Customs yards that open containers of hazardous chemicals want eyes and a nose at the door before a person goes near. Let's build them a wheeled inspection robot with a six-axis arm and a sensor head: thermal camera, zoom camera, gas detector and a lamp. Each one is built to order for a single customer, about 20 a year in all. Some will swap instruments, so the arm has to end in the standard ISO 9409-1-50-4-M6 tool face. We make and mend the arm ourselves, so every joint must come off and apart on our own bench.

It works outdoors on gravel and concrete, to IP54, on a 48 V supply, four hours to a charge at 350 W average. It has to pass 750 mm lanes between pallets and turn on the spot where lanes cross. Keep it under 1.1 m long and 150 kg. 1.2 m/s is fast enough. It must climb and hold on ramps of 1 in 5, and straddle dunnage 75 mm high. The cameras have to get 1.5 m above the ground to look over drums, and the head must reach 700 mm ahead of the robot's own front. The arm carries the head and up to 5 kg more. The driver stands well back, with a 12 inch hand controller that rides on the robot between jobs. I want a stop on that and another by radio, and a dead robot must be pushable. The crew checks for explosive air first, so no explosion rating is needed.

We have what any builder of special machines has: turning, milling, grinding, sheet work, welding, sawing, and printing in plastic. Outside we can get castings of all kinds, forgings, mouldings, extrusions, gears, springs, rubber, circuit boards and coatings.

# The design

## What the yard asks of the machine

The arm decides the hardest load. Take a 3 kg head and 5 kg more, with the arm level and stretched. With the head tilted to its furthest, their centre lies about 1.05 m from the shoulder: 8 x 9.81 x 1.05 = 82 N m. The arm's own links add some 45, so the shoulder sees about 130 N m, an estimate until the parts are weighed.

The wheels have to turn the robot by scrubbing. At 133 kg and a friction of 0.7, the tyres of one side slip at 0.7 x 652 N x 0.1775 m = 81 N m. More steady torque than that is useless. A ramp of 1 in 5 pulls back with only 256 N.

## Layout

| Choice | Taken | Rejected, and why |
|---|---|---|
| Steering | Skid steer, four fixed wheels | Steered wheels at 30 degrees on a 559 mm wheelbase turn on a radius of about 1 m, not on the spot |
| Drive | One gearmotor a side, with chains | Four gearmotors: each stands up to 437 mm above the ground, and the rear pair would take the place of the electronics tray at 290 mm |
| Arm's place | 208 mm ahead of the middle | In the middle, the head reaches 602 mm past the bumper; 700 is asked |
| Body | Welded tub with three hatches | A bolted frame with panels needs a seal at every joint |
| Joint gear | Strain wave, 100 to 1 | A planetary gear with 5 arc minutes of play lets the head wander 1.5 mm from the shoulder alone |

The shoulder lies 760 mm up, on links of 425 and 392 mm. The battery stands on the belly, low and near the middle. Stretched forward, the load and arm tip with 8 x 0.98 + 9 x 0.44 = 12 kg m about the front wheels. The body holds with about 113 x 0.28 = 32.

## Wheels, chains and belly

Each 750 W gearmotor gives 60 N m at 107 rpm. Through 15 and 20 teeth that is 80 N m a side, just what the tyres can use, at 1.49 m/s. Its brake holds 36 N m, or 541 N at the ground for both sides.

The wheelbase is 44 chain pitches, so 108 links fit exactly. The motor chain pulls 145 / 0.0305 = 4.8 kN at the gearmotor's peak. An 08B chain breaks at about 18.

There is no tensioner. Gearmotor and rear axle shift 7 mm in slots, and M8 jack screws set the rear axle and bear the chain's pull. With 7 mm of slack a free lower run would hang 38 mm, and the belly is 37 below it. An acetal slider shortens the free run, which then hangs 33.

Axles are 25 mm C45 in two flange bearings. With half the robot on one wheel and skidding, the 22 mm hub seat sees about 107 N m, or 122 MPa across its keyway. Notches may double that, still below the steel's yield, but the axle turns under this load, and its life against fatigue isn't shown. That has to be worked out before release, and the seat made thicker if it falls short. M14 threads in 4 mm aluminium would strip, so the bearing bolts run into 10 mm steel plates.

## Six joints in two sizes

Shoulder, elbow and base share a joint 120 mm across; the three wrists share one of 78 mm.

| | Large | Small |
|---|---|---|
| Worst load at 8 kg | 130 N m | 19 N m |
| Gear, rated / peak | 67 / 150 N m | 7.8 / 28 N m |
| Motor | 1.25 N m | 0.25 N m |
| Brake slips, at the joint | 150 N m | 25 N m |

Both gears take the load within their peaks, but not as a steady load. At 70% efficiency the shoulder motor must give 1.9 N m to lift it, which is 1.5 times its rating. Larger gears would add weight that the joints before them must carry, yet short holds are not what is asked: shoulder and wrists need gears and motors rated for 130 and 19 N m plus that weight, in larger housings, and so does the elbow if heavier wrists take it past 67.

The brake is a pin that drops into a star wheel. A sprung clutch lets the star slip near the gear's peak, to spare it in a sudden stop. On the large joints that is only 15% above the worst load, so the slip torque must be tested. Wear or grease could eat that up, and the wrists' 32% too, and let the arm sink on someone: with their larger gears, shoulder and wrists need stiffer clutch springs.

Crossed roller bearings carry the tilt. Most links meet on a spigot in a close socket, clamped by radial screws; friction then carries the load, which needs a test. The upper tube, 86 x 3, sees under 8 MPa. It is sized for stiffness, and bends the head down by less than 0.6 mm.

## Keeping water out and heat in hand

Hatches, caps and head close on foam; spigots have O-rings. About 160 W is lost inside. A filter fan of 25 m³/h carries off roughly 100 W at 12 K, and the aluminium walls must shed the rest.

## Materials and processes at 20 a year

| Pieces | Material | Process, and what it asks |
|---|---|---|
| Tub, decks, trays, lids | 5052 sheet, 4 mm | Laser and brake; the tub is welded, then coated |
| Bars, beams, column, arm's seat | 6061 | Sawn, the seat laser cut; its threads are cut after welding |
| Flank, front and pedestal covers, caps, head shell | PA12 | Powder printing: no moulds for many different shapes; parted to fit the bed |
| Joint housings, elbow | A356 | Sand cast with cores, then bored; a solid block would go mostly to chips |
| Foot, flanges, plugs, clamp rings | 6061 | Turned |
| Output and wheel hubs | 7075 | Turned, then tapped |
| Link tubes | 6061 | Sawn, bonded and pinned on their ends |
| Motor shafts | 42CrMo4 | Turned, seats ground |
| Bearing nut plates | S355 | Laser cut, tapped, zinc plated |
| Seals | Foam | Laser cut |

Bought: wheels, gearmotors, chains, bearings, gear sets, frameless motors, battery, drivers, controllers, instruments and pendant.

## Wires through the arm, cables outside it

The arm's power and bus run from board to board through the hollow joints. The head needs three 6 mm cables, and the wrist's tube has a bore of 7. They therefore run outside, strapped to the links with free loops. The price is travel: the elbow keeps to ±165 degrees, the other joints to ±180, and the three wrists share one turn.

The hand controller works by radio, off its own battery, to a receiver on the front deck. Either stop trips a safety relay, and so does a lost link to the controller. The drives ramp down, then lose their torque; the brakes fall in and two contactors open. A spring-return key at the rear lifts the wheel brakes for pushing.

## Assembly and service

1. Weld, tap and coat the tub.
2. Fit bearings, axles, gearmotors and chains, and set the chains.
3. Lower trays and battery through the hatches.
4. Build each joint on the bench, from both ends of its housing.
5. Fit covers and wheels, then join the arm from the base outward.
6. Add head, pedestal covers and outside cables.

The contactors, relay and power board lift straight out of the front hatch. A joint's board is reached by taking off its cap.

## Check against the brief

- **Lanes of 750 mm:** met, under 670 over the tyres.
- **Length 1.1 m:** met, 958 mm with the arm upright.
- **Mass 150 kg:** not shown. The estimate is 133 to 138 kg, to be weighed. That leaves 12 for the larger joints, the brakes' hand release and the cable loops' guards, whose weight has to be worked out.
- **Turn on the spot where lanes cross:** met on torque, missed on room. At 143 kg with its load, the tyres of one side may take 87 N m, above the steady 80 but within the 193 at peak. The tyres sweep a circle of about 1,100 mm, and the corners of two crossing 750 mm lanes stand 1,061 apart. It needs lanes of 780, so wheelbase and flank covers must be shortened until the circle clears 1,061, and battery and gearmotors moved forward, as the rear bearings stand only 11 mm behind the battery; what that costs in hold against tipping has to be worked out. Tyre wear is the price of skidding.
- **1.2 m/s:** met, 1.49.
- **Ramp of 1 in 5:** met on drive (901 N) and brakes (541 N) against 275 at 143 kg. Tipping there with the arm out is to be tested.
- **Dunnage of 75 mm:** met, the belly is 90 up.
- **Cameras at 1.5 m:** met, 760 + 425 + 392 + 95 + 82 = 1,754 mm with the arm upright.
- **700 mm ahead:** met, 810.
- **Head and 5 kg more:** missed as a steady load at full reach, where even the head alone exceeds the shoulder gear's rating. Short holds are to be tested.
- **Four hours:** met by sum, and to be tested. With 90% of the charge, 51.2 V x 35 Ah x 0.9 / 350 W = 4.6 h. A battery of 30 Ah would save some 2.4 kg, but fall just short of four. At about 270 Wh a litre, the cells fill two thirds of the 9.9 litre case.
- **IP54, cooling and stops:** to be tested.
- **Tool face:** met, four M6 on a 50 mm circle, with a 63 mm face, a 31.5 mm recess and a 6 mm pin hole.
- **Two cameras, gas detector and lamp:** met, all four are in the head.
- **Joints mended on our bench:** met for coming off, each as a unit. Taking them apart is to be tested, since stator and rotor are bonded in.
- **Driver well back:** met, by radio. The hand controller is specified for 100 m, where a coiled lead would end at about 2.5. Its reach between steel containers is to be tested. Between jobs it rides in a cradle behind the arm, on two pegs without a latch; whether it stays there on gravel needs a trial.
- **Pushable when dead:** missed while either stop is pressed or the hand controller's link is lost, or if the power board, the 24 V converter or the safety relay fails, since the brakes then stay on. With a flat battery, a source at the charging socket lets the key free them. The wheel brakes need a hand release as well, worked from outside by a lever that springs back and, like the key, trips the safety relay. How its pull gets to both brakes through the sealed tub has to be worked out.

Weak spots: there is no suspension, so a wheel can lift on rough ground; how near that brings the robot to tipping with the arm out has to be worked out. The chains need setting by hand before the long one has 8 mm of slack. Only friction holds the gearmotors along their slots, which needs a test. The outside cables can snag; how to guard their free loops must be settled before release.

The model that follows doesn't yet have the larger joints with their stiffer clutch springs, the shorter wheelbase and flank covers, the wheel brakes' hand release, or guards for the cables' free loops. All of them must be in it before we release it for building.

design.py (build123d, millimetres) builds the pieces and their assembly, and ends with product, the parts list, where each made piece names the folder of its shop programs. Part 1 of 5:

FILE: design.py
"""Wheeled inspection robot: a skid-steered base, a six-axis collaborative arm and a sensor head. +x is forward."""

import math
from collections import defaultdict
from dataclasses import dataclass, replace
from functools import cache

from build123d import *


UP = (Align.CENTER, Align.CENTER, Align.MIN)
DOWN = (Align.CENTER, Align.CENTER, Align.MAX)
RIGHT, LEFT = -1, 1  # the sign of y
SIDES = (RIGHT, LEFT)

# ---------------------------------------------------------------- holes, sections and bent sheet

PITCH = {2: 0.4, 2.5: 0.45, 3: 0.5, 4: 0.7, 5: 0.8, 6: 1, 8: 1.25, 10: 1.5, 14: 2}
TAP_DRILL = {2.5: 2.05, 3: 2.5, 4: 3.3, 5: 4.2, 6: 5, 8: 6.8, 10: 8.5, 14: 12}
CLEAR = {2.5: 2.9, 3: 3.4, 3.5: 4, 4: 4.5, 5: 5.5, 6: 6.6, 8: 9, 10: 11, 14: 15}
SINK = {2.5: 5.6, 3: 6.72, 4: 8.96, 5: 11.2}  # heads to ISO 10642
TAPPING_D, TAPPING_PILOT, BOSS_D = 3.5, 2.7, 10  # thread-forming screws in printed bosses
LEAD_IN = 0.5  # chamfer on spigots and bores
PILOT_PLAY = 0.08  # off a spigot's diameter
BOND_PLAY = 0.05  # round a bonded seat
CLOSE_PLAY, PRESS = 0.03, 0.02  # off a diameter that centres or runs; on one that is pressed in
CLAMP_PLAY, CLAMP_FIT = 0.02, ("H6", "js6")  # off a spigot on which radial screws close its socket; the bands of both, on their sizes as drawn
RELIEF = 0.5  # a spigot with a shoulder ends short of its socket's floor


@dataclass(frozen=True)
class Holes:
    """Like holes. Each place lies on the face, with its z pointing out of the material."""

    places: list
    d: float
    depth: float
    thread: float = 0  # size M
    thread_depth: float = 0
    sink: float = 0  # countersink's diameter
    reamed: bool = False
    through: bool = True


def tapped(places, m, depth, through=True):
    return Holes(places, TAP_DRILL[m], depth if through else depth + 3 * PITCH[m], m, depth, through=through)


def clearance(places, m, depth, sunk=False):
    return Holes(places, CLEAR[m], depth, sink=SINK[m] if sunk else 0)


def drill(*groups):
    """Cuts the holes into the part that is being built."""
    for holes in groups:
        with Locations(*holes.places):
            if holes.thread:
                Cylinder(holes.thread / 2, holes.thread_depth, align=DOWN, mode=Mode.SUBTRACT)
            if holes.depth > holes.thread_depth:
                Cylinder(holes.d / 2, holes.depth, align=DOWN, mode=Mode.SUBTRACT)
        if holes.sink:
            with Locations(*lifted(holes.places, 0.5)):
                Cone(holes.d / 2 - 0.2, holes.sink / 2 + 0.5, (holes.sink - holes.d) / 2 + 0.7, align=DOWN, mode=Mode.SUBTRACT)


def facing(point, way):
    """A place at the point, with z along the way."""
    return Location(Plane(point, z_dir=way))


def bolt_circle(d, count, z, start=0.0, up=True):
    return [Rot(0, 0, start + 360 * k / count) * Pos(d / 2, 0, z) * Rot(0 if up else 180, 0, 0) for k in range(count)]


def radial_ring(d, count, z):
    """Places round a cylinder, looking outward, half a step off the x axis."""
    return [Rot(0, 0, 360 * (k + 0.5) / count) * Pos(d / 2, 0, z) * Rot(0, 90, 0) for k in range(count)]


def cross_pin(d, z, pin, wall, angle=0):
    """A reamed hole through a cylinder's wall."""
    return Holes([Rot(0, 0, angle) * Pos(d / 2, 0, z) * Rot(0, 90, 0)], pin, wall + 0.5, reamed=True)


def lifted(places, by):
    return [place * Pos(0, 0, by) for place in places]


def outline(points, plane=Plane.XZ):
    """A closed outline as a face; a third number is the radius at that corner."""
    face = Face(Wire.make_polygon([point[:2] for point in points]))
    for x, y, radius in [point for point in points if len(point) == 3]:
        face = face.fillet_2d(radius, [face.vertices().sort_by_distance((x, y, 0))[0]])
    return plane * face


def turn(section):
    """Revolves a half section (radius, z) into the part that is being built."""
    revolve(outline(section), Axis.Z)


def block(x, y, z, mode=Mode.ADD):
    """A box between two values on each axis."""
    with Locations((sum(x) / 2, sum(y) / 2, sum(z) / 2)):
        Box(abs(x[1] - x[0]), abs(y[1] - y[0]), abs(z[1] - z[0]), mode=mode)


def ring(bore, d, low, high, mode=Mode.ADD):
    revolve(outline([(bore / 2, low), (d / 2, low), (d / 2, high), (bore / 2, high)]), Axis.Z, mode=mode)


@dataclass(frozen=True)
class Bent:
    """A bent sheet's section: one face runs through the corners, and the metal lies to its left."""

    plane: Plane
    corners: list
    t: float
    radii: list  # inside, one for each bend

    def legs(self):
        return [(Vector(b) - Vector(a)).normalized() for a, b in zip(self.corners, self.corners[1:])]

    def angles(self):
        return [math.degrees(math.atan2(a.cross(b).Z, a.dot(b))) for a, b in zip(self.legs(), self.legs()[1:])]

    def section(self):
        normals = [Vector(-leg.Y, leg.X) for leg in self.legs()]
        mitres = [normals[0], *((a + b) / (1 + a.dot(b)) for a, b in zip(normals, normals[1:])), normals[-1]]
        near, far = list(self.corners), [tuple(Vector(p) + m * self.t)[:2] for p, m in zip(self.corners, mitres)]
        for k, (angle, radius) in enumerate(zip(self.angles(), self.radii), 1):
            near[k] += (radius + self.t * (angle > 0),)
            far[k] += (radius + self.t * (angle < 0),)
        return outline(near + far[::-1], self.plane)


def on_side(shape, side):
    """A piece drawn for the right side, or its mirror image."""
    return shape if side == RIGHT else shape.mirror(Plane.XZ)


# ---------------------------------------------------------------- standard fasteners


def drive_socket(across, top, depth):
    hexagon = [(across / math.sqrt(3) * math.cos(k * math.pi / 3), across / math.sqrt(3) * math.sin(k * math.pi / 3)) for k in range(6)]
    extrude(outline(hexagon, Plane.XY.offset(top)), -depth, dir=(0, 0, 1), mode=Mode.SUBTRACT)


def shank(m, length):
    return [(0, -length), (0.4 * m, -length), (m / 2, 0.1 * m - length)]


@cache
def make_cap_screw(m, length):  # ISO 4762
    head, key = {2.5: (4.5, 2), 3: (5.5, 2.5), 4: (7, 3), 5: (8.5, 4), 6: (10, 5), 8: (13, 6), 10: (16, 8)}[m]
    with BuildPart() as screw:
        turn([*shank(m, length), (m / 2, 0), (head / 2, 0), (head / 2, m), (0, m)])
        drive_socket(key, m, m / 2)
    return screw.part


@cache
def make_countersunk_screw(m, length):  # ISO 10642
    with BuildPart() as screw:
        turn([*shank(m, length), (m / 2, (m - SINK[m]) / 2), (SINK[m] / 2, 0), (0, 0)])
        drive_socket({2.5: 1.5, 3: 2, 4: 2.5, 5: 3}[m], 0, 0.37 * m)
    return screw.part


@cache
def make_button_screw(m, length):  # ISO 7380
    with BuildPart() as screw:
        turn([*shank(m, length), (m / 2, 0), (0.95 * m, 0), (0.95 * m, 0.1 * m), (0.75 * m, 0.38 * m), (0.42 * m, 0.55 * m), (0, 0.55 * m)])
        drive_socket(0.62 * m, 0.55 * m, 0.33 * m)
    return screw.part


@cache
def make_tapping_screw(length):
    with BuildPart() as screw:
        turn([(0, -length), (0.35, -length), (TAPPING_D / 2, 2.8 - length), (TAPPING_D / 2, 0), (3.3, 0), (3.3, 1.7), (2.25, 2.9), (0, 2.9)])
        drive_socket(2.5, 2.9, 1.5)
    return screw.part


HEXAGON = {8: (13, 5.3), 14: (21, 8.8)}  # across flats, head


@cache
def make_hex_bolt(m, length):  # ISO 4017
    with BuildPart() as bolt:
        turn([*shank(m, length), (m / 2, 0), (0, 0)])
        with BuildSketch():
            RegularPolygon(HEXAGON[m][0] / 2, 6, major_radius=False)
        extrude(amount=HEXAGON[m][1])
    return bolt.part


WASHERS = {8: (8.4, 16, 1.6), 10: (10.5, 20, 2), 14: (15, 28, 2.5)}  # ISO 7089


@cache
def make_washer(m):
    bore, outside, thick = WASHERS[m]
    with BuildPart() as washer:
        ring(bore, outside, 0, thick)
    return washer.part


@cache
def make_set_screw(m, length):  # ISO 4026
    with BuildPart() as screw:
        turn([*shank(m, length), (m / 2, 0), (0, 0)])
        drive_socket(m / 2, 0, m / 2)
    return screw.part


@cache
def make_dowel(d, length):  # ISO 2338
    with BuildPart() as pin:
        Cylinder(d / 2, length, align=UP)
        chamfer(pin.edges().filter_by(GeomType.CIRCLE), min(LEAD_IN, d / 10))
    return pin.part


@cache
def make_o_ring(bore, cord):
    with BuildPart() as seal:
        Torus((bore + cord) / 2, cord / 2)
    return seal.part


@cache
def make_circlip(groove, thick, back, lug):  # DIN 471
    r, gap = groove / 2, lug
    with BuildPart() as clip:
        with BuildSketch():
            with Locations((0, 0.2 * back)):
                Circle(r + 0.8 * back)
            with Locations((0, -r)):
                Rectangle(gap + 2 * lug, 2 * lug)
            Circle(r + lug - 0.1, mode=Mode.INTERSECT)
            Circle(r, mode=Mode.SUBTRACT)
            with Locations((0, -r)):
                Rectangle(gap, 3 * lug, mode=Mode.SUBTRACT)
            with Locations(*[(side * lug, -math.sqrt((r + lug / 2) ** 2 - lug**2)) for side in SIDES]):
                Circle(lug / 4.5, mode=Mode.SUBTRACT)
        extrude(amount=thick)
    return clip.part


@cache
def make_key(width, height, length):  # DIN 6885, lying along z with its seat on x = 0
    with BuildPart() as key:
        with BuildSketch(Plane.YZ):
            SlotOverall(length, width, rotation=90)
        extrude(amount=height)
    return key.part


@cache
def make_standoff(m, length, stud, socket):  # male and female
    with BuildPart() as standoff:
        with BuildSketch():
            RegularPolygon({3: 5.5, 4: 7}[m] / 2, 6, major_radius=False)
        extrude(amount=length)
        Cylinder(m / 2, stud, align=DOWN)
        with Locations((0, 0, length)):
            Cylinder(m / 2, socket, align=DOWN, mode=Mode.SUBTRACT)
    return standoff.part


@dataclass(frozen=True)
class Gland:
    """A nylon cable gland with a long thread of pitch 1.5, and its lock nut."""

    d: float
    across: float
    height: float
    bore: float  # as tightened
    nut: tuple  # across flats, thickness


LEAD_GLAND = Gland(12, 15, 21, 6, (18, 5))
GLAND_THREAD, GLAND_PLAY, BREATHER_THREAD = 14, 0.3, 10
SOCKET_FLANGE, SOCKET_THREAD, BUNDLE_PLUG = 4, 9, (15, 42)  # M12 connectors to IEC 61076-2-101
GAS_HOSE, GAS_NIPPLE = 4, 6


@cache
def make_gland(size):
    r, h = size.across / 2 - 0.3, size.height
    with BuildPart() as gland:
        turn([(0, -GLAND_THREAD), (size.d / 2, -GLAND_THREAD), (size.d / 2, 0), (r, 0), (r, h, 2), (0, h)])
        with BuildSketch(Plane.XY, Plane.XY.offset(0.4 * h)):
            RegularPolygon(size.across / 2, 6, major_radius=False)
        extrude(amount=h / 4)
        Cylinder(size.bore / 2, 3 * h, mode=Mode.SUBTRACT)
    return gland.part


@cache
def make_lock_nut(d, across, thick):
    with BuildPart() as nut:
        with BuildSketch():
            RegularPolygon(across / 2, 6, major_radius=False)
            Circle(d / 2, mode=Mode.SUBTRACT)
        extrude(amount=thick)
    return nut.part


@cache
def make_breather(head=7):
    with BuildPart() as vent:
        with BuildSketch():
            RegularPolygon(17 / 2, 6, major_radius=False)
        extrude(amount=head)
        Cylinder(LEAD_GLAND.d / 2, BREATHER_THREAD, align=DOWN)
    return vent.part


@cache
def make_gas_filter():
    """The last millimetre of its head is the porous membrane."""
    with BuildPart() as port:
        add(make_breather())
        ring(0, GAS_HOSE, -BREATHER_THREAD - GAS_NIPPLE, 0)
        ring(0, 2.5, -BREATHER_THREAD - GAS_NIPPLE, 6, Mode.SUBTRACT)
    return port.part


@cache
def make_bundle_socket():
    with BuildPart() as socket:
        add(make_breather(SOCKET_FLANGE))
        Cylinder(LEAD_GLAND.d / 2, SOCKET_FLANGE + SOCKET_THREAD, align=UP)
    return socket.part


@cache
def make_bundle_plug():
    (d, length), bore = BUNDLE_PLUG, LEAD_GLAND.d / 2
    with BuildPart() as plug:
        turn([(0, SOCKET_THREAD), (bore, SOCKET_THREAD), (bore, 0), (d / 2, 0), (d / 2, 13), (d / 2 - 1, 13), (d / 2 - 1, length - 10), (4, length), (0, length)])
    return plug.part


# ---------------------------------------------------------------- arm joints
# A joint's z runs along its axis from the output to the cap; its side outlet lies on +x.

JOINT_GAP = 0.5  # between a clamp ring and the next link
CAP_WALL = 2.5
GASKET_T, GASKET_GAP = 3, 2  # foam, free and squeezed
BOARD_T = 1.6
LOWER_STANDOFF, UPPER_STANDOFF = (12, 10, 8), (6, 6, 5)  # M3: body, stud, socket
PILLARS, PILLAR_BOSS = 4, 9  # they carry shield, board and cap
BRAKE_ANGLE, LEAD_ANGLE, READER_ANGLE = 90, 270, 180
SOLENOID, SOLENOID_FOOT, SOLENOID_HOLES = (15, 10, 9), 1.5, (5, 8)  # frame; foot; holes along and across
STAR_T, STAR_TEETH = 2, 6
READER = (4, 8, 6)  # radial, across, high
READER_GAP, AIR_GAP = 0.5, 0.6
BEARING_PRESS = 0.01  # on the inner rings' seats; each ring also lies against a shoulder
NIP = 0.2  # the gap under a clamp ring or plate, so that its screws squeeze the output bearing
CLUTCH_WASHER_T, CLUTCH_FLAT = 1, 0.6  # the shaft's flat drives the friction washers
ENCODER_H, ENCODER_HUB, ENCODER_SCREW = 3, 4, (2, 4)  # magnetic track; the absolute ring's hub above it
SPIGOT_CORD, SPIGOT_REBATE = 1.5, (1.15, 2)  # the O-ring on each spigot's end; its rebate's depth, and its length from the socket's floor
SPIGOT_LEAD, SOCKET_LEAD = 0.6, 1.5  # length of that ring's lead-ins, on the spigot's end and in the socket's mouth
SEAL_LEAD_ANGLE = 20  # to ISO 3601-2; the edges of lead-ins and cross holes are polished round, and the ring goes in with a lubricant that dries off
SEAL_LEAD_SLOPE = math.tan(math.radians(SEAL_LEAD_ANGLE))
PIN_SUNK = 0.2  # a cross pin's end under a round face
RATIO = 100


@dataclass(frozen=True)
class JointSize:
    name: str
    d: float  # barrel
    wall: float  # at the cap's seam
    end: float  # clamp ring's outer face
    ring_t: float
    ring_circle: float
    seam: float  # where the cap's seam crosses the axis
    slant: float  # of the seam, which rises toward the outlet
    top: float
    crown: float  # radius of the cap's edge
    outlet_d: float
    outlet_x: float
    spigot_d: float
    spigot_l: float
    m: int  # screws of rings, flanges and circular splines
    count: int
    cavity_d: float  # behind the spigot
    core_d: float  # metal left round the gear
    bearing: tuple  # crossed roller: bore, outside, width
    seal: tuple  # bore, outside, width
    recess: tuple  # in the hub: wide and narrow diameter, web
    plate_t: float
    cup: tuple  # flexspline: pitch diameter, length to the circular spline, boss, boss thickness, bolt circle, screws
    pilot_d: float  # centres the flexspline on the hub
    cup_pin: tuple  # dowels that key the flexspline to the hub: diameter, length
    plate_screw: tuple  # the clamp plate's: size, bolt circle
    link_screw: tuple  # clamps a socket on its spigot: size, distance from the socket's face
    link_pin: tuple  # clocks a spigot in its socket: diameter, length
    spline: tuple  # circular spline: outside, width, bolt circle, screws
    tube_d: float
    shaft_end_d: float
    press: float  # on the shaft's end that carries the wave generator
    bush: tuple  # steadies the cable tube in the shaft's other end: outside, length
    clutch_d: float  # friction washers
    clutch_spring: tuple  # free height, thickness, and N at work
    circlip: tuple  # groove, thickness, back, lug
    rotor_bearing: tuple  # bore, outside, width
    front_z: float  # front rotor bearing
    motor: tuple  # stator outside, stator bore, rotor bore, stack, end winding
    washer_h: float  # wave washer at work
    shield_t: float
    pillar_circle: float
    star: tuple  # tips, roots

    def __post_init__(self):
        """The levels along the axis, from the output up."""
        z = self.__dict__
        z["face"] = self.end + self.ring_t  # housing's end
        z["bearing_z"] = self.face + 1
        z["hub_z"] = self.bearing_z + self.bearing[2]
        z["next_z"] = self.end - JOINT_GAP  # the next link's face
        z["boss_z"] = self.hub_z + self.plate_t
        z["spline_z"] = self.boss_z + self.cup[1]
        z["wall_z"] = self.spline_z + self.spline[1]
        z["floor_z"] = self.front_z + self.rotor_bearing[2]
        z["stack_z"] = self.floor_z + 1 + self.motor[4]
        z["stack_top"] = self.stack_z + self.motor[3]
        z["rear_z"] = self.stack_top + 4
        z["deck_z"] = self.stack_top + self.motor[4] + 3
        z["shield_z"] = self.deck_z + self.shield_t
        z["star_z"] = self.shield_z + (SOLENOID[2] - STAR_T) / 2
        z["clutch_z"] = self.star_z - 2 * CLUTCH_WASHER_T - self.washer_h
        z["clip_z"] = self.star_z + STAR_T + CLUTCH_WASHER_T
        z["board_z"] = self.shield_z + LOWER_STANDOFF[0]
        z["shaft_top"] = self.board_z - 1
        z["pilot_z"] = self.boss_z + self.cup[3] - RELIEF
        z["post_z"] = self.board_z + BOARD_T + UPPER_STANDOFF[0]
        z["joint_ring_z"] = self.board_z + BOARD_T + 1
        z["tube_top"] = self.joint_ring_z + ENCODER_H + ENCODER_HUB
        z["room_d"] = self.d - 2 * self.wall
        z["collar_d"] = self.room_d - 1  # where the housing rises inside the cap
        z["offset"] = self.outlet_x - self.next_z  # from this joint's axis to the next joint's outlet
        z["shoulder_d"] = self.rotor_bearing[0] + 2.5  # against an inner ring
        z["lip_d"] = self.rotor_bearing[1] - 3  # against an outer ring
        z["boss_d"] = self.rotor_bearing[1] + 5
        z["motor_ring_d"], z["joint_ring_d"] = self.shaft_end_d + 8, self.tube_d + 10
        z["ring_hub_d"] = self.tube_d + 2 * ENCODER_SCREW[1]


LARGE = JointSize("Large", d=120, wall=4.5, end=-65, ring_t=4, ring_circle=108, seam=39.5, slant=20, top=69, crown=9,
                  outlet_d=116, outlet_x=70.5, spigot_d=96, spigot_l=12, m=4, count=8, cavity_d=86, core_d=98,
                  bearing=(70, 100, 13), seal=(78, 88, 4), recess=(72, 56, 10), plate_t=3,
                  cup=(63.5, 21.8, 40, 5, 31, 5), pilot_d=20, cup_pin=(4, 10), plate_screw=(4, 62), link_screw=(5, 6.5), link_pin=(5, 20),
                  spline=(85, 10, 75, 12), tube_d=18, shaft_end_d=26, press=0.04, bush=(22, 12),
                  clutch_d=34, clutch_spring=(2.8, 0.6, 200), circlip=(24.9, 1.2, 3.1, 4.5),
                  rotor_bearing=(30, 42, 7), front_z=-6, motor=(70, 51, 40, 18, 5), washer_h=2, shield_t=4,
                  pillar_circle=100, star=(46, 36))
SMALL = JointSize("Small", d=78, wall=3.5, end=-45, ring_t=3, ring_circle=68, seam=26, slant=26, top=57, crown=10,
                  outlet_d=75, outlet_x=49.5, spigot_d=60, spigot_l=11, m=3, count=6, cavity_d=54, core_d=62,
                  bearing=(35, 60, 10), seal=(42, 52, 3), recess=(44, 25, 8), plate_t=2,
                  cup=(35.6, 18.5, 23, 3, 17, 3), pilot_d=11, cup_pin=(2.5, 6), plate_screw=(2.5, 30), link_screw=(4, 5.5), link_pin=(3, 14),
                  spline=(50, 6, 44, 6), tube_d=9, shaft_end_d=15, press=0.025, bush=(12, 6),
                  clutch_d=21, clutch_spring=(1.9, 0.3, 55), circlip=(14.3, 1, 2.2, 3.6),
                  rotor_bearing=(17, 26, 5), front_z=0, motor=(50, 35, 26, 8, 4), washer_h=1.4, shield_t=2.5,
                  pillar_circle=61, star=(28, 21))
KIDNEY = (87, 104, -5, 60)  # lightening pockets of the large housing: inside, outside, floor, span
FLANGE_CIRCLE = 106  # screws of the upper arm's flanges
FLANGE_PIN = (4, 10)  # clocks such a flange on its housing
ALONG_OUTLET = Rot(0, 90, 0)


def seam_plane(j, gap=0.0):
    return Plane(Pos(0, 0, j.seam) * Rot(0, -j.slant, 0) * Pos(0, 0, gap))


def pillars(j, z):
    return bolt_circle(j.pillar_circle, PILLARS, z, 180 / PILLARS)


def ring_screws(j, z):
    return bolt_circle(j.ring_circle, j.count, z, 180 / j.count, up=False)


def spline_screws(j, z):
    return bolt_circle(j.spline[2], j.spline[3], z, 180 / j.spline[3], up=False)


def cup_screws(j, z):
    return bolt_circle(j.cup[4], j.count, z)


def socket_holes(j, face):
    """Countersunk screws and one dowel round a socket that takes a spigot; the place lies on its face and looks out. Their heads show"""
    (m, inset), wall = j.link_screw, (j.outlet_d - j.spigot_d) / 2
    places = [face * place for place in radial_ring(j.outlet_d, j.count, -inset)]
    pin = cross_pin(j.outlet_d, -inset, j.link_pin[0], wall)
    return clearance(places, m, wall + 0.5, sunk=True), replace(pin, places=[face * pin.places[0]])


def outlet_face(j):
    return Pos(j.outlet_x, 0, 0) * ALONG_OUTLET


def flange_screws(z):
    return bolt_circle(FLANGE_CIRCLE, LARGE.count, z, 180 / LARGE.count)


def socket_section(j):
    """The room for a spigot, below a face at z = 0."""
    r = j.spigot_d / 2
    return [(0, 0), (r + SOCKET_LEAD * SEAL_LEAD_SLOPE, 0), (r, -SOCKET_LEAD), (r, -j.spigot_l), (0, -j.spigot_l)]


def spigot_section(j, face, play, relief=RELIEF):
    """A spigot's outside, from its end up to the face, with the lead-in and the rebate for its O-ring."""
    r, floor, (deep, long), c = (j.spigot_d - play) / 2, face - j.spigot_l, SPIGOT_REBATE, 0.3
    seat, low = j.spigot_d / 2 - deep, floor + relief
    return [(seat - SPIGOT_LEAD * SEAL_LEAD_SLOPE, low), (seat, low + SPIGOT_LEAD), (seat, floor + long), (r - c, floor + long), (r, floor + long + c), (r, face)]


def housing_bores(j):
    """Diameter and the level of its floor: from the output's end, and from the cap's end."""
    gear = [(j.bearing[1], j.hub_z), (j.spline[0] + 4, j.spline_z), (j.spline[0], j.wall_z), (j.lip_d, j.front_z)]
    motor = [(j.room_d, j.deck_z), (j.motor[0] + BOND_PLAY, j.stack_z), (j.motor[0] - 2, j.floor_z), (j.rotor_bearing[1] + CLOSE_PLAY, j.front_z)]
    return gear, motor


def housing_holes(j, for_tube):
    ring_taps = tapped(ring_screws(j, j.face), j.m, 2 * j.m + 2.5, through=False)
    spline_taps = tapped(spline_screws(j, j.wall_z), j.m, 2 * j.m + 1, through=False)
    pillar_taps = tapped(pillars(j, j.deck_z), 3, 8.5, through=False)
    flange_taps = tapped([outlet_face(j) * place for place in flange_screws(0)], j.m, 8, through=False)
    flange_pin = Holes([outlet_face(j) * Pos(FLANGE_CIRCLE / 2, 0, 0)], FLANGE_PIN[0], FLANGE_PIN[1] / 2 + RELIEF, reamed=True, through=False)
    return ring_taps, spline_taps, pillar_taps, *((flange_taps, flange_pin) if for_tube else socket_holes(j, outlet_face(j)))


@cache
def outlet_cavity(j, length):
    """The cored way from the outlet up to the cap."""
    with BuildPart() as cavity:
        with Locations(ALONG_OUTLET):
            Cylinder(j.cavity_d / 2, length, align=UP)
        Cylinder(j.core_d / 2, j.d, mode=Mode.SUBTRACT)
        with Locations(*pillars(j, 0)):
            Cylinder(PILLAR_BOSS / 2, j.d, mode=Mode.SUBTRACT)
    return cavity.part


@cache
def kidneys(top):
    inside, outside, floor, span = KIDNEY
    with BuildPart() as pockets:
        with BuildSketch(Plane.XY.offset(floor)):
            with BuildLine(mode=Mode.PRIVATE):
                middle = CenterArc((0, 0), (inside + outside) / 4, -span / 2, span)
            with PolarLocations(0, PILLARS):
                SlotArc(middle, (outside - inside) / 2)
        extrude(amount=top - floor)
        fillet(pockets.edges().group_by(Axis.Z)[0], 3)
    return pockets.part


@cache
def housing(j, for_tube):
    gear, motor = housing_bores(j)
    with BuildPart() as part:
        with Locations((0, 0, j.face)):
            Cylinder(j.d / 2, j.top - j.face, align=UP)
        split(bisect_by=seam_plane(j), keep=Keep.BOTTOM)
        with Locations((0, 0, j.deck_z)):
            Cylinder(j.collar_d / 2, j.deck_z, align=DOWN)
        with Locations(ALONG_OUTLET * Rot(0, 0, 180)):
            Cylinder(j.outlet_d / 2, j.outlet_x, align=UP)
        for d, floor in gear:
            ring(0, d, j.face, floor, Mode.SUBTRACT)
        for d, floor in motor:
            ring(0, d, floor, j.top, Mode.SUBTRACT)
        for (d, _), mouth in ((gear[0], j.face), (gear[2], j.spline_z)):
            with Locations((0, 0, mouth)):
                Cone(d / 2 + LEAD_IN, d / 2, LEAD_IN, align=UP, mode=Mode.SUBTRACT)
        for (d, _), mouth in ((motor[1], j.deck_z), (motor[3], j.floor_z)):
            with Locations((0, 0, mouth)):
                Cone(d / 2, d / 2 + LEAD_IN, LEAD_IN, align=DOWN, mode=Mode.SUBTRACT)
        add(outlet_cavity(j, j.outlet_x), mode=Mode.SUBTRACT)
        if j is LARGE:
            add(kidneys(j.deck_z + 1), mode=Mode.SUBTRACT)
        revolve(outlet_face(j) * outline(socket_section(j)), Axis.X, mode=Mode.SUBTRACT)
        drill(*housing_holes(j, for_tube))
    return part.part


def make_base_housing():
    return housing(LARGE, for_tube=False)


def make_upper_arm_housing():
    return housing(LARGE, for_tube=True)


def make_wrist_housing():
    return housing(SMALL, for_tube=False)


CAP_SEAT = 2  # plastic under a cap screw's head


@cache
def make_cap(j):
    outside = outline([(0, 0), (j.d / 2, 0), (j.d / 2, j.top - 2 * j.crown), (j.d / 2 - 1.5, j.top, j.crown), (0, j.top)])
    with BuildPart() as cap:
        revolve(outside, Axis.Z)
        room = j.d / 2 - CAP_WALL
        inside = [(0, 0), (room, 0), (room, j.top - 2 * j.crown), (room - 1.2, j.top - CAP_WALL, j.crown - CAP_WALL), (0, j.top - CAP_WALL)]
        revolve(outline(inside), Axis.Z, mode=Mode.SUBTRACT)
        split(bisect_by=seam_plane(j, GASKET_GAP), keep=Keep.TOP)
        with Locations(*pillars(j, j.post_z)):
            Cylinder(4.8, j.top - j.post_z - 1.6, align=UP)
        revolve(outside, Axis.Z, mode=Mode.INTERSECT)
        with Locations(*pillars(j, j.post_z + CAP_SEAT)):
            Cylinder(3.3, j.top, align=UP, mode=Mode.SUBTRACT)
        drill(clearance(pillars(j, j.post_z + CAP_SEAT), 3, CAP_SEAT))
    return cap.part


@cache
def make_gasket(j):
    stretch = 1 / math.cos(math.radians(j.slant))
    with BuildPart() as gasket:
        with BuildSketch():
            Ellipse(j.d / 2 * stretch - 0.3, j.d / 2 - 0.3)
            Ellipse(j.room_d / 2 * stretch + 0.5, j.room_d / 2 + 0.1, mode=Mode.SUBTRACT)
        extrude(amount=GASKET_T)
    return gasket.part


def clamp_ring_section(j):
    bore, pilot, out = j.seal[1] / 2, (j.bearing[1] - PILOT_PLAY) / 2, j.d / 2 - 0.5
    return [(bore + 0.3, j.end), (out - 0.3, j.end), (out, j.end + 0.3), (out, j.face - NIP), (pilot, j.face - NIP), (pilot, j.bearing_z - 0.3),
            (pilot - 0.3, j.bearing_z), (bore, j.bearing_z), (bore, j.end + 0.3)]


def clamp_ring_holes(j):
    return clearance(ring_screws(j, j.end), j.m, j.ring_t, sunk=True)


@cache
def make_clamp_ring(j):
    with BuildPart() as part:
        turn(clamp_ring_section(j))
        drill(clamp_ring_holes(j))
    return part.part


def hub_section(j):
    """Its spigot has no shoulder, and stands on the socket's floor."""
    bore, pilot, boss, seat, neck = j.tube_d / 2, (j.pilot_d - CLOSE_PLAY) / 2, j.cup[2] / 2, (j.bearing[0] + BEARING_PRESS) / 2, j.seal[0] / 2
    wide, narrow, web, stop = j.recess[0] / 2, j.recess[1] / 2, j.hub_z - j.recess[2], cable_tube_steps(j)[0][1]
    spigot, step, end, c = spigot_section(j, j.next_z, CLAMP_PLAY, relief=0), j.next_z - 2.5, j.hub_z - NIP, LEAD_IN
    return [(wide, spigot[0][1]), *spigot, (neck, j.next_z), (neck, j.bearing_z - c), (neck - c, j.bearing_z), (seat, j.bearing_z), (seat, end - c), (seat - c, end),
            (boss, end), (boss, j.boss_z), (pilot, j.boss_z), (pilot, j.pilot_z - 0.3), (pilot - 0.3, j.pilot_z), (bore + 0.3, j.pilot_z), (bore, j.pilot_z - 0.3),
            (bore, stop), (bore - 0.5, stop), (bore - 0.5, web), (narrow, web), (narrow, step), (wide, step)]


def spigot_holes(j, face):
    (m, inset), wall = j.link_screw, (j.spigot_d - j.recess[0]) / 2
    return tapped(radial_ring(j.spigot_d, j.count, face - inset), m, wall + 0.5), cross_pin(j.spigot_d, face - inset, j.link_pin[0], wall)


def cup_pins(j, z):
    return bolt_circle(j.cup[4], j.count // 2, z, 180 / j.count)


def plate_screws(j, z):
    return bolt_circle(j.plate_screw[1], j.count, z, 180 / j.count)


def hub_holes(j):
    """Those in its end, and those round its spigot."""
    (d, length), m = j.cup_pin, j.plate_screw[0]
    pins = Holes(cup_pins(j, j.boss_z), d, length - (j.pilot_z - j.boss_z) + RELIEF, reamed=True, through=False)
    end = tapped(cup_screws(j, j.boss_z), j.cup[5], j.recess[2] + j.plate_t), pins, tapped(plate_screws(j, j.hub_z - NIP), m, 2 * m + 2, through=False)
    return end, spigot_holes(j, j.next_z)


@cache
def make_hub(j):
    with BuildPart() as hub:
        turn(hub_section(j))
        for holes in hub_holes(j):
            drill(*holes)
    return hub.part


def clamp_plate_holes(j):
    return clearance(plate_screws(j, j.plate_t), j.plate_screw[0], j.plate_t, sunk=True)


@cache
def make_clamp_plate(j):
    with BuildPart() as plate:
        ring(j.cup[2] + 0.4, j.bearing[0] + 9, 0, j.plate_t)
        drill(clamp_plate_holes(j))
    return plate.part


def cable_tube_steps(j):
    """Diameter, from, to: its foot is pressed into the hub, and its top runs in the shaft's bush."""
    return [(j.tube_d + PRESS, j.hub_z - j.recess[2] + 1, j.boss_z), (j.tube_d - CLOSE_PLAY, j.boss_z, j.tube_top)]


@cache
def make_cable_tube(j):
    with BuildPart() as tube:
        for d, low, high in cable_tube_steps(j):
            ring(j.tube_d - 2, d, low, high)
    return tube.part


def shaft_steps(j):
    """Diameter, from, to, and whether it is ground."""
    seat, rotor = j.rotor_bearing[0] + BEARING_PRESS, j.motor[2]
    return [(j.shaft_end_d + j.press, j.spline_z + 1, j.front_z, True), (seat, j.front_z, j.floor_z, True), (j.shoulder_d, j.floor_z, j.stack_z - 4, False),
            (rotor + 4, j.stack_z - 4, j.stack_z - 2, False), (rotor - PILOT_PLAY, j.stack_z - 2, j.stack_top + 2, True),
            (j.shoulder_d, j.stack_top + 2, j.rear_z, False), (seat, j.rear_z, j.clutch_z, True), (j.shaft_end_d - CLOSE_PLAY, j.clutch_z, j.shaft_top, True)]


def shaft_section(j, stock=0.0):
    steps, outside, c = shaft_steps(j), [], 0.3
    thickest = max(steps)
    for step in steps:
        d, low, high, ground = step
        r = d / 2 + stock * ground
        outside += [(r - c, low), (r, low + c)] if ground and low < thickest[1] else [(r, low)]
        outside += [(r, high - c), (r - c, high)] if ground and low > thickest[1] else [(r, high)]
    seat, floor = j.bush[0] / 2, j.shaft_top - j.bush[1]
    return [(seat - 0.5, steps[0][1]), *outside, (seat + c, j.shaft_top), (seat, j.shaft_top - c), (seat, floor), (seat - 0.5, floor)]


def circlip_groove(j):
    """Diameter, from, to."""
    return j.circlip[0], j.clip_z - 0.1, j.clip_z + j.circlip[1]


def shaft_flat(j):
    """From the axis, toward -x."""
    return j.shaft_end_d / 2 - CLUTCH_FLAT


@cache
def make_motor_shaft(j):
    groove, low, high = circlip_groove(j)
    with BuildPart() as shaft:
        turn(shaft_section(j))
        ring(groove, j.clutch_d, low, high, Mode.SUBTRACT)
        block((-j.clutch_d, -shaft_flat(j)), (-j.clutch_d, j.clutch_d), (j.clutch_z, j.shaft_top), Mode.SUBTRACT)
    return shaft.part


# The brake's slip clutch: a wave spring squeezes the loose star between bronze washers that turn with the shaft. With 200 N and 55 N, and a friction
# of 0.25, the star slips at 1.5 and 0.25 N m. That is 150 and 25 N m at the joint: above the loads at full reach, and within the gears' peaks
def clutch_washers(j):
    return [Pos(0, 0, z) for z in (j.clutch_z, j.star_z - CLUTCH_WASHER_T, j.star_z + STAR_T)]


@cache
def make_friction_washer(j):
    with BuildPart() as washer:
        with BuildSketch():
            Circle(j.clutch_d / 2)
            with BuildSketch(mode=Mode.SUBTRACT):
                Circle(j.shaft_end_d / 2 + 0.1)
                split(bisect_by=Plane.YZ.offset(-shaft_flat(j) - 0.1), keep=Keep.TOP)
        extrude(amount=CLUTCH_WASHER_T)
    return washer.part


def solenoid_place(j):
    return Rot(0, 0, BRAKE_ANGLE) * Pos(j.boss_d / 2 + 0.5, 0, j.shield_z)


def solenoid_screws(z):
    return [Pos(SOLENOID_HOLES[0], side * SOLENOID_HOLES[1], z) for side in SIDES]


def lead_radius(j):
    return (j.motor[0] + j.motor[1]) / 4 - 0.5


def lead_place(j):
    return Rot(0, 0, LEAD_ANGLE) * Pos(lead_radius(j), 0, j.shield_z)


def shield_section(j):
    seat, lip, boss, pilot, out = j.rotor_bearing[1] / 2, j.lip_d / 2, j.boss_d / 2, j.motor[0] / 2, j.pillar_circle / 2 + 3.5
    floor = j.rear_z + j.rotor_bearing[2] + j.washer_h
    return [(seat + 0.3, j.rear_z), (boss, j.rear_z), (boss, j.deck_z - 2), (pilot - 0.3, j.deck_z - 2), (pilot, j.deck_z - 1.7), (pilot, j.deck_z),
            (out, j.deck_z), (out, j.shield_z), (boss, j.shield_z), (boss, floor + 1.8), (lip, floor + 1.8), (lip, floor), (seat, floor), (seat, j.rear_z + 0.3)]


def shield_flat(j):
    """The flat that lets the cables by, and clocks the shield."""
    return j.motor[0] / 2 + 3 if j is SMALL else KIDNEY[0] / 2 - 1


def shield_holes(j):
    thick = j.shield_t + 2
    return (clearance(pillars(j, j.shield_z), 3, j.shield_t), tapped([solenoid_place(j) * place for place in solenoid_screws(0)], 2.5, thick),
            Holes([lead_place(j)], j.m + 2, thick))


@cache
def make_shield(j):
    with BuildPart() as shield:
        turn(shield_section(j))
        split(bisect_by=Plane.YZ.offset(shield_flat(j)), keep=Keep.BOTTOM)
        drill(*shield_holes(j))
    return shield.part


@cache
def make_star_wheel(j):
    tips, roots = j.star
    with BuildPart() as star:
        with BuildSketch() as teeth:
            Circle(roots / 2)
            with PolarLocations(tips / 4, STAR_TEETH):
                Rectangle(tips / 2 - 0.4, tips / 7)
            fillet(teeth.vertices(), 1)
            Circle(j.shaft_end_d / 2, mode=Mode.SUBTRACT)
        extrude(amount=STAR_T)
    return star.part


def board_sizes(j):
    """Outside, centre hole, and the flat that lets the cables by."""
    return j.room_d - 2, j.tube_d + 5, shield_flat(j) + 1


# All sockets stand on top of a board, where a finger reaches them with the cap off. The motor's and the brake's leads come up through notches in its rim.
SIDE_PLUG = {LARGE: (17.5, 5), SMALL: (12, 3.5)}  # JST VH and XH with side entry, mated: from the pins to the wires' mouth, and the wires' height
MOTOR_PLUG = {LARGE: (30, 3.96), SMALL: (19, 2.5)}  # its pins from the axis, and their pitch
BRAKE_PLUG_X, BRAKE_PLUG_H, BRAKE_LOOP = 11, 8, 7  # JST PH with top entry, mated; its leads' loop from the notch
NOTCH_DEPTH, BRAKE_NOTCH = 3, 6


def brake_riser(j):
    """Where the brake's leads pass the board."""
    return BRAKE_PLUG_X, board_sizes(j)[0] / 2 - 3.5


def brake_plug(j):
    x, y = brake_riser(j)
    return x, y - BRAKE_LOOP


@cache
def make_drive_board(j):
    outside, hole, flat = board_sizes(j)
    with BuildPart() as board:
        ring(hole, outside, 0, BOARD_T)
        split(bisect_by=Plane.YZ.offset(flat), keep=Keep.BOTTOM)
        with BuildSketch():
            with Locations((0, -outside / 2)):
                RectangleRounded(2 * MOTOR_PLUG[j][1] + 5, 2 * NOTCH_DEPTH, 1.5)
            with Locations(Pos(*brake_riser(j)) * Pos(0, NOTCH_DEPTH)):
                RectangleRounded(BRAKE_NOTCH, 3 * NOTCH_DEPTH, 1.5)
        extrude(amount=BOARD_T, mode=Mode.SUBTRACT)
        drill(Holes(pillars(j, BOARD_T), 3.2, BOARD_T))
    return board.part


# bought parts of a joint


@cache
def make_bearing_ring(size, outer):
    bore, outside, width = size
    middle, c = (bore + outside) / 4, 0.3
    with BuildPart() as part:
        if outer:
            turn([(middle + 0.25, 0), (outside / 2 - c, 0), (outside / 2, c), (outside / 2, width - c), (outside / 2 - c, width), (middle + 0.25, width),
                  (middle + 0.25, 0.7 * width), (middle + 0.2 * width, width / 2), (middle + 0.25, 0.3 * width)])
        else:  # the rolling elements are drawn as a ridge on the inner ring
            turn([(bore / 2 + c, 0), (middle - 0.25, 0), (middle - 0.25, 0.3 * width), (middle + 0.22, 0.3 * width), (middle + 0.2 * width - 0.03, width / 2),
                  (middle + 0.22, 0.7 * width), (middle - 0.25, 0.7 * width), (middle - 0.25, width), (bore / 2 + c, width), (bore / 2, width - c), (bore / 2, c)])
    return part.part


@cache
def make_lip_seal(j):
    bore, outside, width = j.seal
    with BuildPart() as seal:
        turn([(bore / 2 + 1, 0), (outside / 2, 0), (outside / 2, width), (outside / 2 - 1.5, width), (outside / 2 - 1.5, 1), (bore / 2 + 2, 1),
              (bore / 2 + 1.2, width), (bore / 2, width - 0.6), (bore / 2, width - 1.2)])
    return seal.part


@cache
def make_wave_washer(bore, outside, height, thick):
    def wave(radius):
        high = (height - thick) / 2
        turns = [math.radians(10 * k) for k in range(36)]
        return Edge.make_spline([(radius * math.cos(a), radius * math.sin(a), high + high * math.cos(3 * a)) for a in turns], periodic=True)

    with BuildPart() as washer:
        extrude(Face.make_surface_from_curves(wave(bore / 2), wave(outside / 2)), amount=thick, dir=(0, 0, 1))
    return washer.part


def make_bearing_spring(j):
    return make_wave_washer(0.84 * j.rotor_bearing[1], j.rotor_bearing[1] - 0.4, j.washer_h, 0.3)


def make_clutch_spring(j):
    """Drawn at its free height, into the washers that it presses."""
    return make_wave_washer(j.shaft_end_d + 0.5, j.clutch_d, *j.clutch_spring[:2])


@cache
def make_tube_bush(j):
    with BuildPart() as bush:
        ring(j.tube_d, j.bush[0] + PRESS, -j.bush[1], 0)
    return bush.part


@cache
def make_circular_spline(j):
    with BuildPart() as spline:
        ring(j.cup[0] + 0.2, j.spline[0] - 0.02, j.spline_z, j.wall_z)
        drill(clearance(spline_screws(j, j.spline_z), j.m, j.spline[1]))
    return spline.part


@cache
def make_flexspline(j):
    pitch_d, _, boss, thick, _, m = j.cup
    r, bore, wall = pitch_d / 2, j.pilot_d / 2, 0.6
    with BuildPart() as cup:
        turn([(bore, j.boss_z), (boss / 2, j.boss_z), (boss / 2, j.boss_z + 1), (r, j.boss_z + 1), (r, j.wall_z - 0.7), (r - wall, j.wall_z - 0.7),
              (r - wall, j.boss_z + 1 + wall), (boss / 2, j.boss_z + 1 + wall), (boss / 2, j.boss_z + thick), (bore, j.boss_z + thick)])
        drill(clearance(cup_screws(j, j.boss_z + thick), m, thick), Holes(cup_pins(j, j.boss_z + thick), j.cup_pin[0], thick))
    return cup.part


@cache
def make_wave_generator(j):
    with BuildPart() as cam:
        ring(j.shaft_end_d, j.cup[0] - 1.3, j.spline_z + 1, j.wall_z - 1)
        ring(j.shaft_end_d, j.shoulder_d, j.wall_z - 1, j.front_z)
    return cam.part


@cache
def make_stator(j):
    with BuildPart() as stack:
        ring(j.motor[1], j.motor[0], j.stack_z, j.stack_top)
    return stack.part


@cache
def make_windings(j):
    outside, bore, _, _, tall = j.motor
    with BuildPart() as coils:
        ring(bore + 2.6, outside - 4, j.stack_z - tall, j.stack_z)
        ring(bore + 2.6, outside - 4, j.stack_top, j.stack_top + tall)
    return coils.part


@cache
def make_rotor(j):
    with BuildPart() as magnets:
        ring(j.motor[2], j.motor[1] - 2 * AIR_GAP, j.stack_z - 2, j.stack_top + 2)
    return magnets.part


@cache
def make_brake_solenoid():
    """Without current a spring throws its pin 3.5 mm, between the star's teeth. The pin is drawn pulled back, and as one with the frame"""
    length, width, height = SOLENOID
    with BuildPart() as solenoid:
        block((0, length), (-width / 2, width / 2), (0, height))
        block((2, 8), (-11, 11), (0, SOLENOID_FOOT))
        with Locations(facing((0, 0, height / 2), (-1, 0, 0))):
            Cylinder(1.5, 0.5, align=UP)
        drill(clearance(solenoid_screws(SOLENOID_FOOT), 2.5, SOLENOID_FOOT))
    return solenoid.part


@cache
def make_grommet(hole, length):
    bore, wall = hole / 2 - hole / 12, hole / 2 + 0.1
    with BuildPart() as grommet:
        turn([(bore, -length), (wall - 0.3, -length), (wall, 0.5 - length), (wall, 0), (wall + 0.9, 0), (wall + 0.9, 0.7), (bore, 0.7)])
    return grommet.part


@cache
def make_motor_encoder_ring(j):
    """Bonded on the shaft's end, down on the circlip, with a retaining compound that lets go at 120 C."""
    with BuildPart() as part:
        ring(j.shaft_end_d, j.motor_ring_d, 0, ENCODER_H)
    return part.part


def encoder_screw(radius):
    return facing((-radius, 0, ENCODER_H + ENCODER_HUB / 2), (-1, 0, 0))

@cache
def make_absolute_encoder_ring(j):
    """Its set screw lies in a hub above the track, and lets ring and board come off."""
    with BuildPart() as part:
        ring(j.tube_d, j.joint_ring_d, 0, ENCODER_H)
        ring(j.tube_d, j.ring_hub_d, ENCODER_H, ENCODER_H + ENCODER_HUB)
        drill(Holes([encoder_screw(j.ring_hub_d / 2)], ENCODER_SCREW[0], j.ring_hub_d / 2))
    return part.part


@cache
def make_encoder_reader():
    with BuildPart() as reader:
        Box(*READER, align=UP)
    return reader.part


# ---------------------------------------------------------------- arm links

SHOULDER_H, UPPER_ARM, FOREARM, TOOL_REACH = 89, 425, 392, 82
WRIST_OFFSET = 109  # of the J5 axis from the J1 plane
FOOT_D, FOOT_T, FOOT_BORE, FOOT_CIRCLE, FOOT_PIN = 149, 10, 60, 132, 8
FOOT_SLOT = (10, FOOT_PIN + CLOSE_PLAY)  # for the second pin, in line with the first: length, width
FOOT_H = SHOULDER_H + LARGE.next_z
UPPER_TUBE, FOREARM_TUBE = (86, 3), (72, 3)  # diameter, wall
FLANGE_T, PLUG_COLLAR, TUBE_GRIP = 5, 2, 30
TUBE_PIN, TUBE_PIN_ANGLE = (4, 6), {UPPER_TUBE: 0, FOREARM_TUBE: 180}  # clocks each bonded end in its tube, on the arm's far side
FOOT_SEAL, FOOT_REBATE = (62, 2), (66.2, 1.5)  # an O-ring under the foot: bore, cord; its rebate's diameter and depth
UPPER_TUBE_L = UPPER_ARM - 2 * (LARGE.outlet_x + FLANGE_T)
ELBOW_X, ELBOW_NECK = 75, 14  # outlet's face from the J3 axis; straight length at each end
ELBOW_Z = LARGE.offset + LARGE.next_z + SMALL.offset - WRIST_OFFSET  # outlet's axis from the face
FOREARM_TUBE_L = FOREARM - ELBOW_X - SMALL.outlet_x - 2 * PLUG_COLLAR
TOOL_D, TOOL_NOSE, TOOL_RECESS, TOOL_CIRCLE, TOOL_PIN = 63, 6.5, (31.5, 6.2), 50, 6  # ISO 9409-1-50-4-M6
TOOL_L = TOOL_REACH + SMALL.next_z


def foot_section():
    r, low = LARGE.outlet_d / 2, FOOT_H - LARGE.spigot_l
    rebate = [(FOOT_BORE / 2, FOOT_REBATE[1]), (FOOT_REBATE[0] / 2, FOOT_REBATE[1]), (FOOT_REBATE[0] / 2, 0)]
    return [*rebate, (FOOT_D / 2 - LEAD_IN, 0), (FOOT_D / 2, LEAD_IN), (FOOT_D / 2, FOOT_T - 1), (FOOT_D / 2 - 1, FOOT_T), (r, FOOT_T), (r, FOOT_H),
            *((x, FOOT_H + z) for x, z in socket_section(LARGE)[1:4]), (FOOT_BORE / 2, low)]


def foot_screws(z):
    return bolt_circle(FOOT_CIRCLE, 4, z, 45)


def foot_pins(z):
    return bolt_circle(FOOT_CIRCLE, 2, z)


def foot_holes():
    return Holes(foot_screws(FOOT_T), 8.5, FOOT_T), Holes(foot_pins(FOOT_T)[:1], FOOT_SLOT[1], FOOT_T, reamed=True), *socket_holes(LARGE, Pos(0, 0, FOOT_H))


def make_arm_foot():
    with BuildPart() as foot:
        turn(foot_section())
        drill(*foot_holes())
        with BuildSketch(foot_pins(0)[1]):
            SlotOverall(*FOOT_SLOT)
        extrude(amount=FOOT_T, mode=Mode.SUBTRACT)
    return foot.part


def upper_flange_section():
    pilot, out, grip, top = spigot_section(LARGE, 0, PILOT_PLAY), LARGE.outlet_d / 2, UPPER_TUBE[0] / 2 - UPPER_TUBE[1] - 0.1, FLANGE_T + TUBE_GRIP
    return [(grip - 4, pilot[0][1]), *pilot, (out, 0), (out, FLANGE_T - 1), (out - 1, FLANGE_T), (grip, FLANGE_T), (grip, top - 1), (grip - 1, top), (grip - 4, top)]


def tube_pin(size, z, inner=False):
    """Through a link's tube, or through the end that is bonded in it."""
    return cross_pin(size[0] - 2 * size[1] * inner, z, TUBE_PIN[0], size[1] + inner, TUBE_PIN_ANGLE[size])


def upper_flange_holes():
    dowel = Holes([Pos(FLANGE_CIRCLE / 2, 0, FLANGE_T)], FLANGE_PIN[0] + CLOSE_PLAY, FLANGE_T, reamed=True)
    return clearance(flange_screws(FLANGE_T), LARGE.m, FLANGE_T, sunk=True), dowel, tube_pin(UPPER_TUBE, FLANGE_T + TUBE_GRIP / 2, inner=True)


@cache
def make_upper_arm_flange():
    with BuildPart() as flange:
        turn(upper_flange_section())
        drill(*upper_flange_holes())
    return flange.part


def link_tube_holes(size, length):
    return [tube_pin(size, z) for z in (TUBE_GRIP / 2, length - TUBE_GRIP / 2)]


def link_tube(size, length):
    with BuildPart() as tube:
        ring(size[0] - 2 * size[1], size[0], 0, length)
        drill(*link_tube_holes(size, length))
    return tube.part


def make_upper_arm_tube():
    return link_tube(UPPER_TUBE, UPPER_TUBE_L)


def make_forearm_tube():
    return link_tube(FOREARM_TUBE, FOREARM_TUBE_L)


BUNDLE_R, STRAP_W = 8, 15  # the head's cables lie on the tubes under hook-and-loop straps
UPPER_STRAPS, FOREARM_STRAPS = [(118, 150), (312, 185)], [(96, -30), (322, 35)]  # from the link's first axis, and the angle round its tube


@cache
def make_cable_strap(tube_d):
    reach = tube_d / 2 + BUNDLE_R
    with BuildPart() as strap:
        for grow, mode in ((0.8, Mode.ADD), (0, Mode.SUBTRACT)):
            big, small = tube_d / 2 + grow, BUNDLE_R + 1 + grow
            touch = Vector(1, 0).rotate(Axis.Z, math.degrees(math.acos((big - small) / reach)))
            with BuildSketch() as loop:
                Circle(big)
                with Locations((reach, 0)):
                    Circle(small)
                half = [tuple(touch * big)[:2], tuple(touch * small + (reach, 0))[:2]]
                Polygon(*((x, -y) for x, y in half), *half[::-1], align=None)
            extrude(loop.sketch, STRAP_W / 2, both=True, mode=mode)
    return strap.part


def forearm_plug_section():
    pilot, out, grip = spigot_section(SMALL, 0, CLAMP_PLAY), FOREARM_TUBE[0] / 2, FOREARM_TUBE[0] / 2 - FOREARM_TUBE[1] - 0.1
    top, bore = PLUG_COLLAR + TUBE_GRIP, SMALL.recess[0] / 2
    return [(bore, pilot[0][1]), *pilot, (out, 0), (out, PLUG_COLLAR), (grip, PLUG_COLLAR), (grip, top - 1), (grip - 1, top),
            (grip - 3, top), (grip - 3, PLUG_COLLAR + 2), (bore, PLUG_COLLAR + 2)]


def forearm_plug_holes():
    return *spigot_holes(SMALL, 0), tube_pin(FOREARM_TUBE, PLUG_COLLAR + TUBE_GRIP / 2, inner=True)


@cache
def make_forearm_plug():
    with BuildPart() as plug:
        turn(forearm_plug_section())
        drill(*forearm_plug_holes())
    return plug.part


ELBOW_FACES = (Rot(180, 0, 0), Pos(ELBOW_X, 0, ELBOW_Z) * ALONG_OUTLET)  # toward J3 and toward the forearm
ELBOW_PIVOT = (ELBOW_X - ELBOW_NECK, ELBOW_NECK)  # the bend's sections fan out from here
ELBOW_ROWS = [(0, 116, 15), (15, 113, 11), (30, 106, 7.5), (45, 97, 6), (60, 87, 6), (75, 79, 7.5), (90, 75, 10.5)]  # angle, diameter, wall


@cache
def elbow_bend(hollow):
    """The tapering bend, or the room in it."""
    throat_first, throat_last = ELBOW_PIVOT[0] - ELBOW_ROWS[0][1] / 2, ELBOW_Z - ELBOW_ROWS[-1][1] / 2 - ELBOW_PIVOT[1]
    circles = []
    for angle, d, wall in ELBOW_ROWS:
        throat = throat_first + (throat_last - throat_first) * angle / 90
        place = Pos(ELBOW_PIVOT[0], 0, ELBOW_PIVOT[1]) * Rot(0, angle, 0) * Pos(-throat - d / 2, 0, 0)
        rim = [(place * spot).position for spot in bolt_circle(d - 2 * wall * hollow, 8, 0)]
        circles.append(Wire([Edge.make_three_point_arc(rim[k], rim[k + 1], rim[k - 6]) for k in range(0, 8, 2)]))
    return Solid.make_loft(circles)


def elbow_holes():
    return *socket_holes(LARGE, ELBOW_FACES[0]), *socket_holes(SMALL, ELBOW_FACES[1])


def make_elbow():
    with BuildPart() as elbow:
        add(elbow_bend(False))
        add(elbow_bend(True), mode=Mode.SUBTRACT)
        for j, face in zip((LARGE, SMALL), ELBOW_FACES):
            r, room = j.outlet_d / 2, j.cavity_d / 2
            neck = [*socket_section(j)[1:4], (room, -j.spigot_l), (room, -ELBOW_NECK), (r, -ELBOW_NECK), (r, 0)]
            revolve(face * outline(neck), Axis(face))
        drill(*elbow_holes())
    return elbow.part


def tool_flange_section():
    """Its socket's face is at z = 0 and the tool's face at -TOOL_L."""
    r, bore, nose, recess, low = SMALL.outlet_d / 2, SMALL.spigot_d / 2, TOOL_D / 2, TOOL_RECESS[0] / 2, -TOOL_L
    return [(recess + 1, low), (nose - 1, low), (nose, low + 1), (nose, low + TOOL_NOSE), (r - 2, low + TOOL_NOSE), (r, low + TOOL_NOSE + 2), (r, 0),
            *socket_section(SMALL)[1:4], (bore - 3, -SMALL.spigot_l), (bore - 3, low + 15), (6, low + 15),
            (6, low + TOOL_RECESS[1]), (recess, low + TOOL_RECESS[1]), (recess, low + 1)]


def tool_flange_holes():
    pin = Holes(bolt_circle(TOOL_CIRCLE, 1, -TOOL_L, up=False), TOOL_PIN, TOOL_RECESS[1], reamed=True, through=False)
    return tapped(bolt_circle(TOOL_CIRCLE, 4, -TOOL_L, 45, up=False), 6, 8, through=False), pin, *socket_holes(SMALL, Pos())


def make_tool_flange():
    with BuildPart() as flange:
        turn(tool_flange_section())
        drill(*tool_flange_holes())
    return flange.part


# ---------------------------------------------------------------- sensor head
# x runs forward along J6 from the wrist's centre, z up.

HEAD_X, HEAD_WALL, HOOD = (50, 286), 3, 24
HEAD_SECTION = [(80, 155, 9), (105, 92, 9), (87, 14, 9), (48, -3, 4), (46, -48, 9)]  # half: y, z, radius
BEZEL_X, BEZEL_T = HEAD_X[1] - HOOD, 4  # its front face
BEZEL_SCREWS = [(0, 146)] + [(side * y, z) for side in SIDES for y, z in ((71, 146), (94, 92), (79, 24))]
CHIN_SCREWS, LAMP_SEAT = [(side * 35.5, -37.5) for side in SIDES], 12  # they pass the lamp's lower corners; the lamp's metal under their heads
BEZEL_RIM, BEZEL_RIB = (3, 14), 8  # the stiffening rim behind the bezel: width, depth; the ribs' depth
SILL_HALF, SILL_Z = 66, (12, 15)  # the hood's lower lip, over the lamp; rain runs off past its ends
DRAIN_Y, DRAIN = 20, (10, 8)  # two slots in the hood's floor, level with the bezel
SHELF_Z, CARRIER_T, SHELF_HALF, SHELF_END, LEG_HALF, LEG_LOW = 36, 4, 80, 240, 28, -28
SHELF_TOP = SHELF_Z + CARRIER_T
SHELL_SCREWS = [(x, side * 68) for x in (105, 228) for side in SIDES]
SHELL_SEAT = 6.5  # under their heads
ROUND_WINDOW, TALL_WINDOW = (-55, 82, 58), (8, 90, 56, 78)  # y, z and size
WINDOW_T, WINDOW_LIP = 2, 3
LAMP, LAMP_Z, LAMP_LENS = (20, 82, 54), -16, 44
LAMP_SEAL, LAMP_GROOVE = (14, 2), (1.5, 2.7)  # an O-ring round the M12 stud that carries its lead: bore, cord; the groove's depth and width
NICHE, NICHE_Z = (30, 76), (46, 124)  # in the back: it keeps the bundle's plugs out of the wrist's way
HEAD_SOCKETS = [facing((HEAD_X[0] + 16, 24 * k, NICHE_Z[1]), (0, 0, -1)) for k in (-1, 0, 1)]  # Ethernet, supply, RS-485
GAS_INLET, GAS_OUTLET, HEAD_BREATHER = (62, 116), (80, 88), (-60, 88)  # y, z: the first in the bezel under the hood, the others in the back
BEZEL_SEAL, BEZEL_GAP, BEZEL_LEDGE, BEZEL_STOP = 3, 2, 8.5, 7  # foam, what it is squeezed to, its inner edge, and the stops that stand in it
BEZEL_SEAT, BEZEL_BOSS = BEZEL_X - BEZEL_T - BEZEL_GAP, 16
FLANGE_SEAL, FLANGE_SEAL_X, FLANGE_GROOVE = 3, 60, (2.4, 3.6)  # an O-ring round the tool flange: cord, place, and its groove's depth and width
THERMAL_CAMERA, ZOOM_CAMERA, GAS_DETECTOR = (70, 46, 66), (130, 60, 82), (110, 34, 60)
THERMAL_AT, ZOOM_AT, GAS_AT = (190, ROUND_WINDOW[0]), (175, TALL_WINDOW[0]), (166, 56)
CARRIER = Bent(Plane.XZ, [(TOOL_REACH, LEG_LOW), (TOOL_REACH, SHELF_TOP), (SHELF_END, SHELF_TOP)][::-1], CARRIER_T, [4])


def head_face(inset):
    face = outline([*HEAD_SECTION, *((-y, z, r) for y, z, r in HEAD_SECTION[::-1])], Plane.XY)
    return Face(face.outer_wire().offset_2d(-inset)) if inset else face


def head_outline(x, inset=0.0):
    return Plane.YZ.offset(x) * head_face(inset)


def instrument_screws(at, size):
    return [(at[0] + along * size[0] / 3, at[1]) for along in (-1, 1)]


def shell_screws(z):
    return [facing((x, y, z), (0, 0, -1)) for x, y in SHELL_SCREWS]


def bezel_screws(x, spots=(*BEZEL_SCREWS, *CHIN_SCREWS)):
    return [facing((x, y, z), (1, 0, 0)) for y, z in spots]


def on_head_back(spots, inside=False):
    return [facing((HEAD_X[0] + HEAD_WALL * inside, y, z), (1 if inside else -1, 0, 0)) for y, z in spots]


def gas_inlet():
    return facing((BEZEL_X, *GAS_INLET), (1, 0, 0))
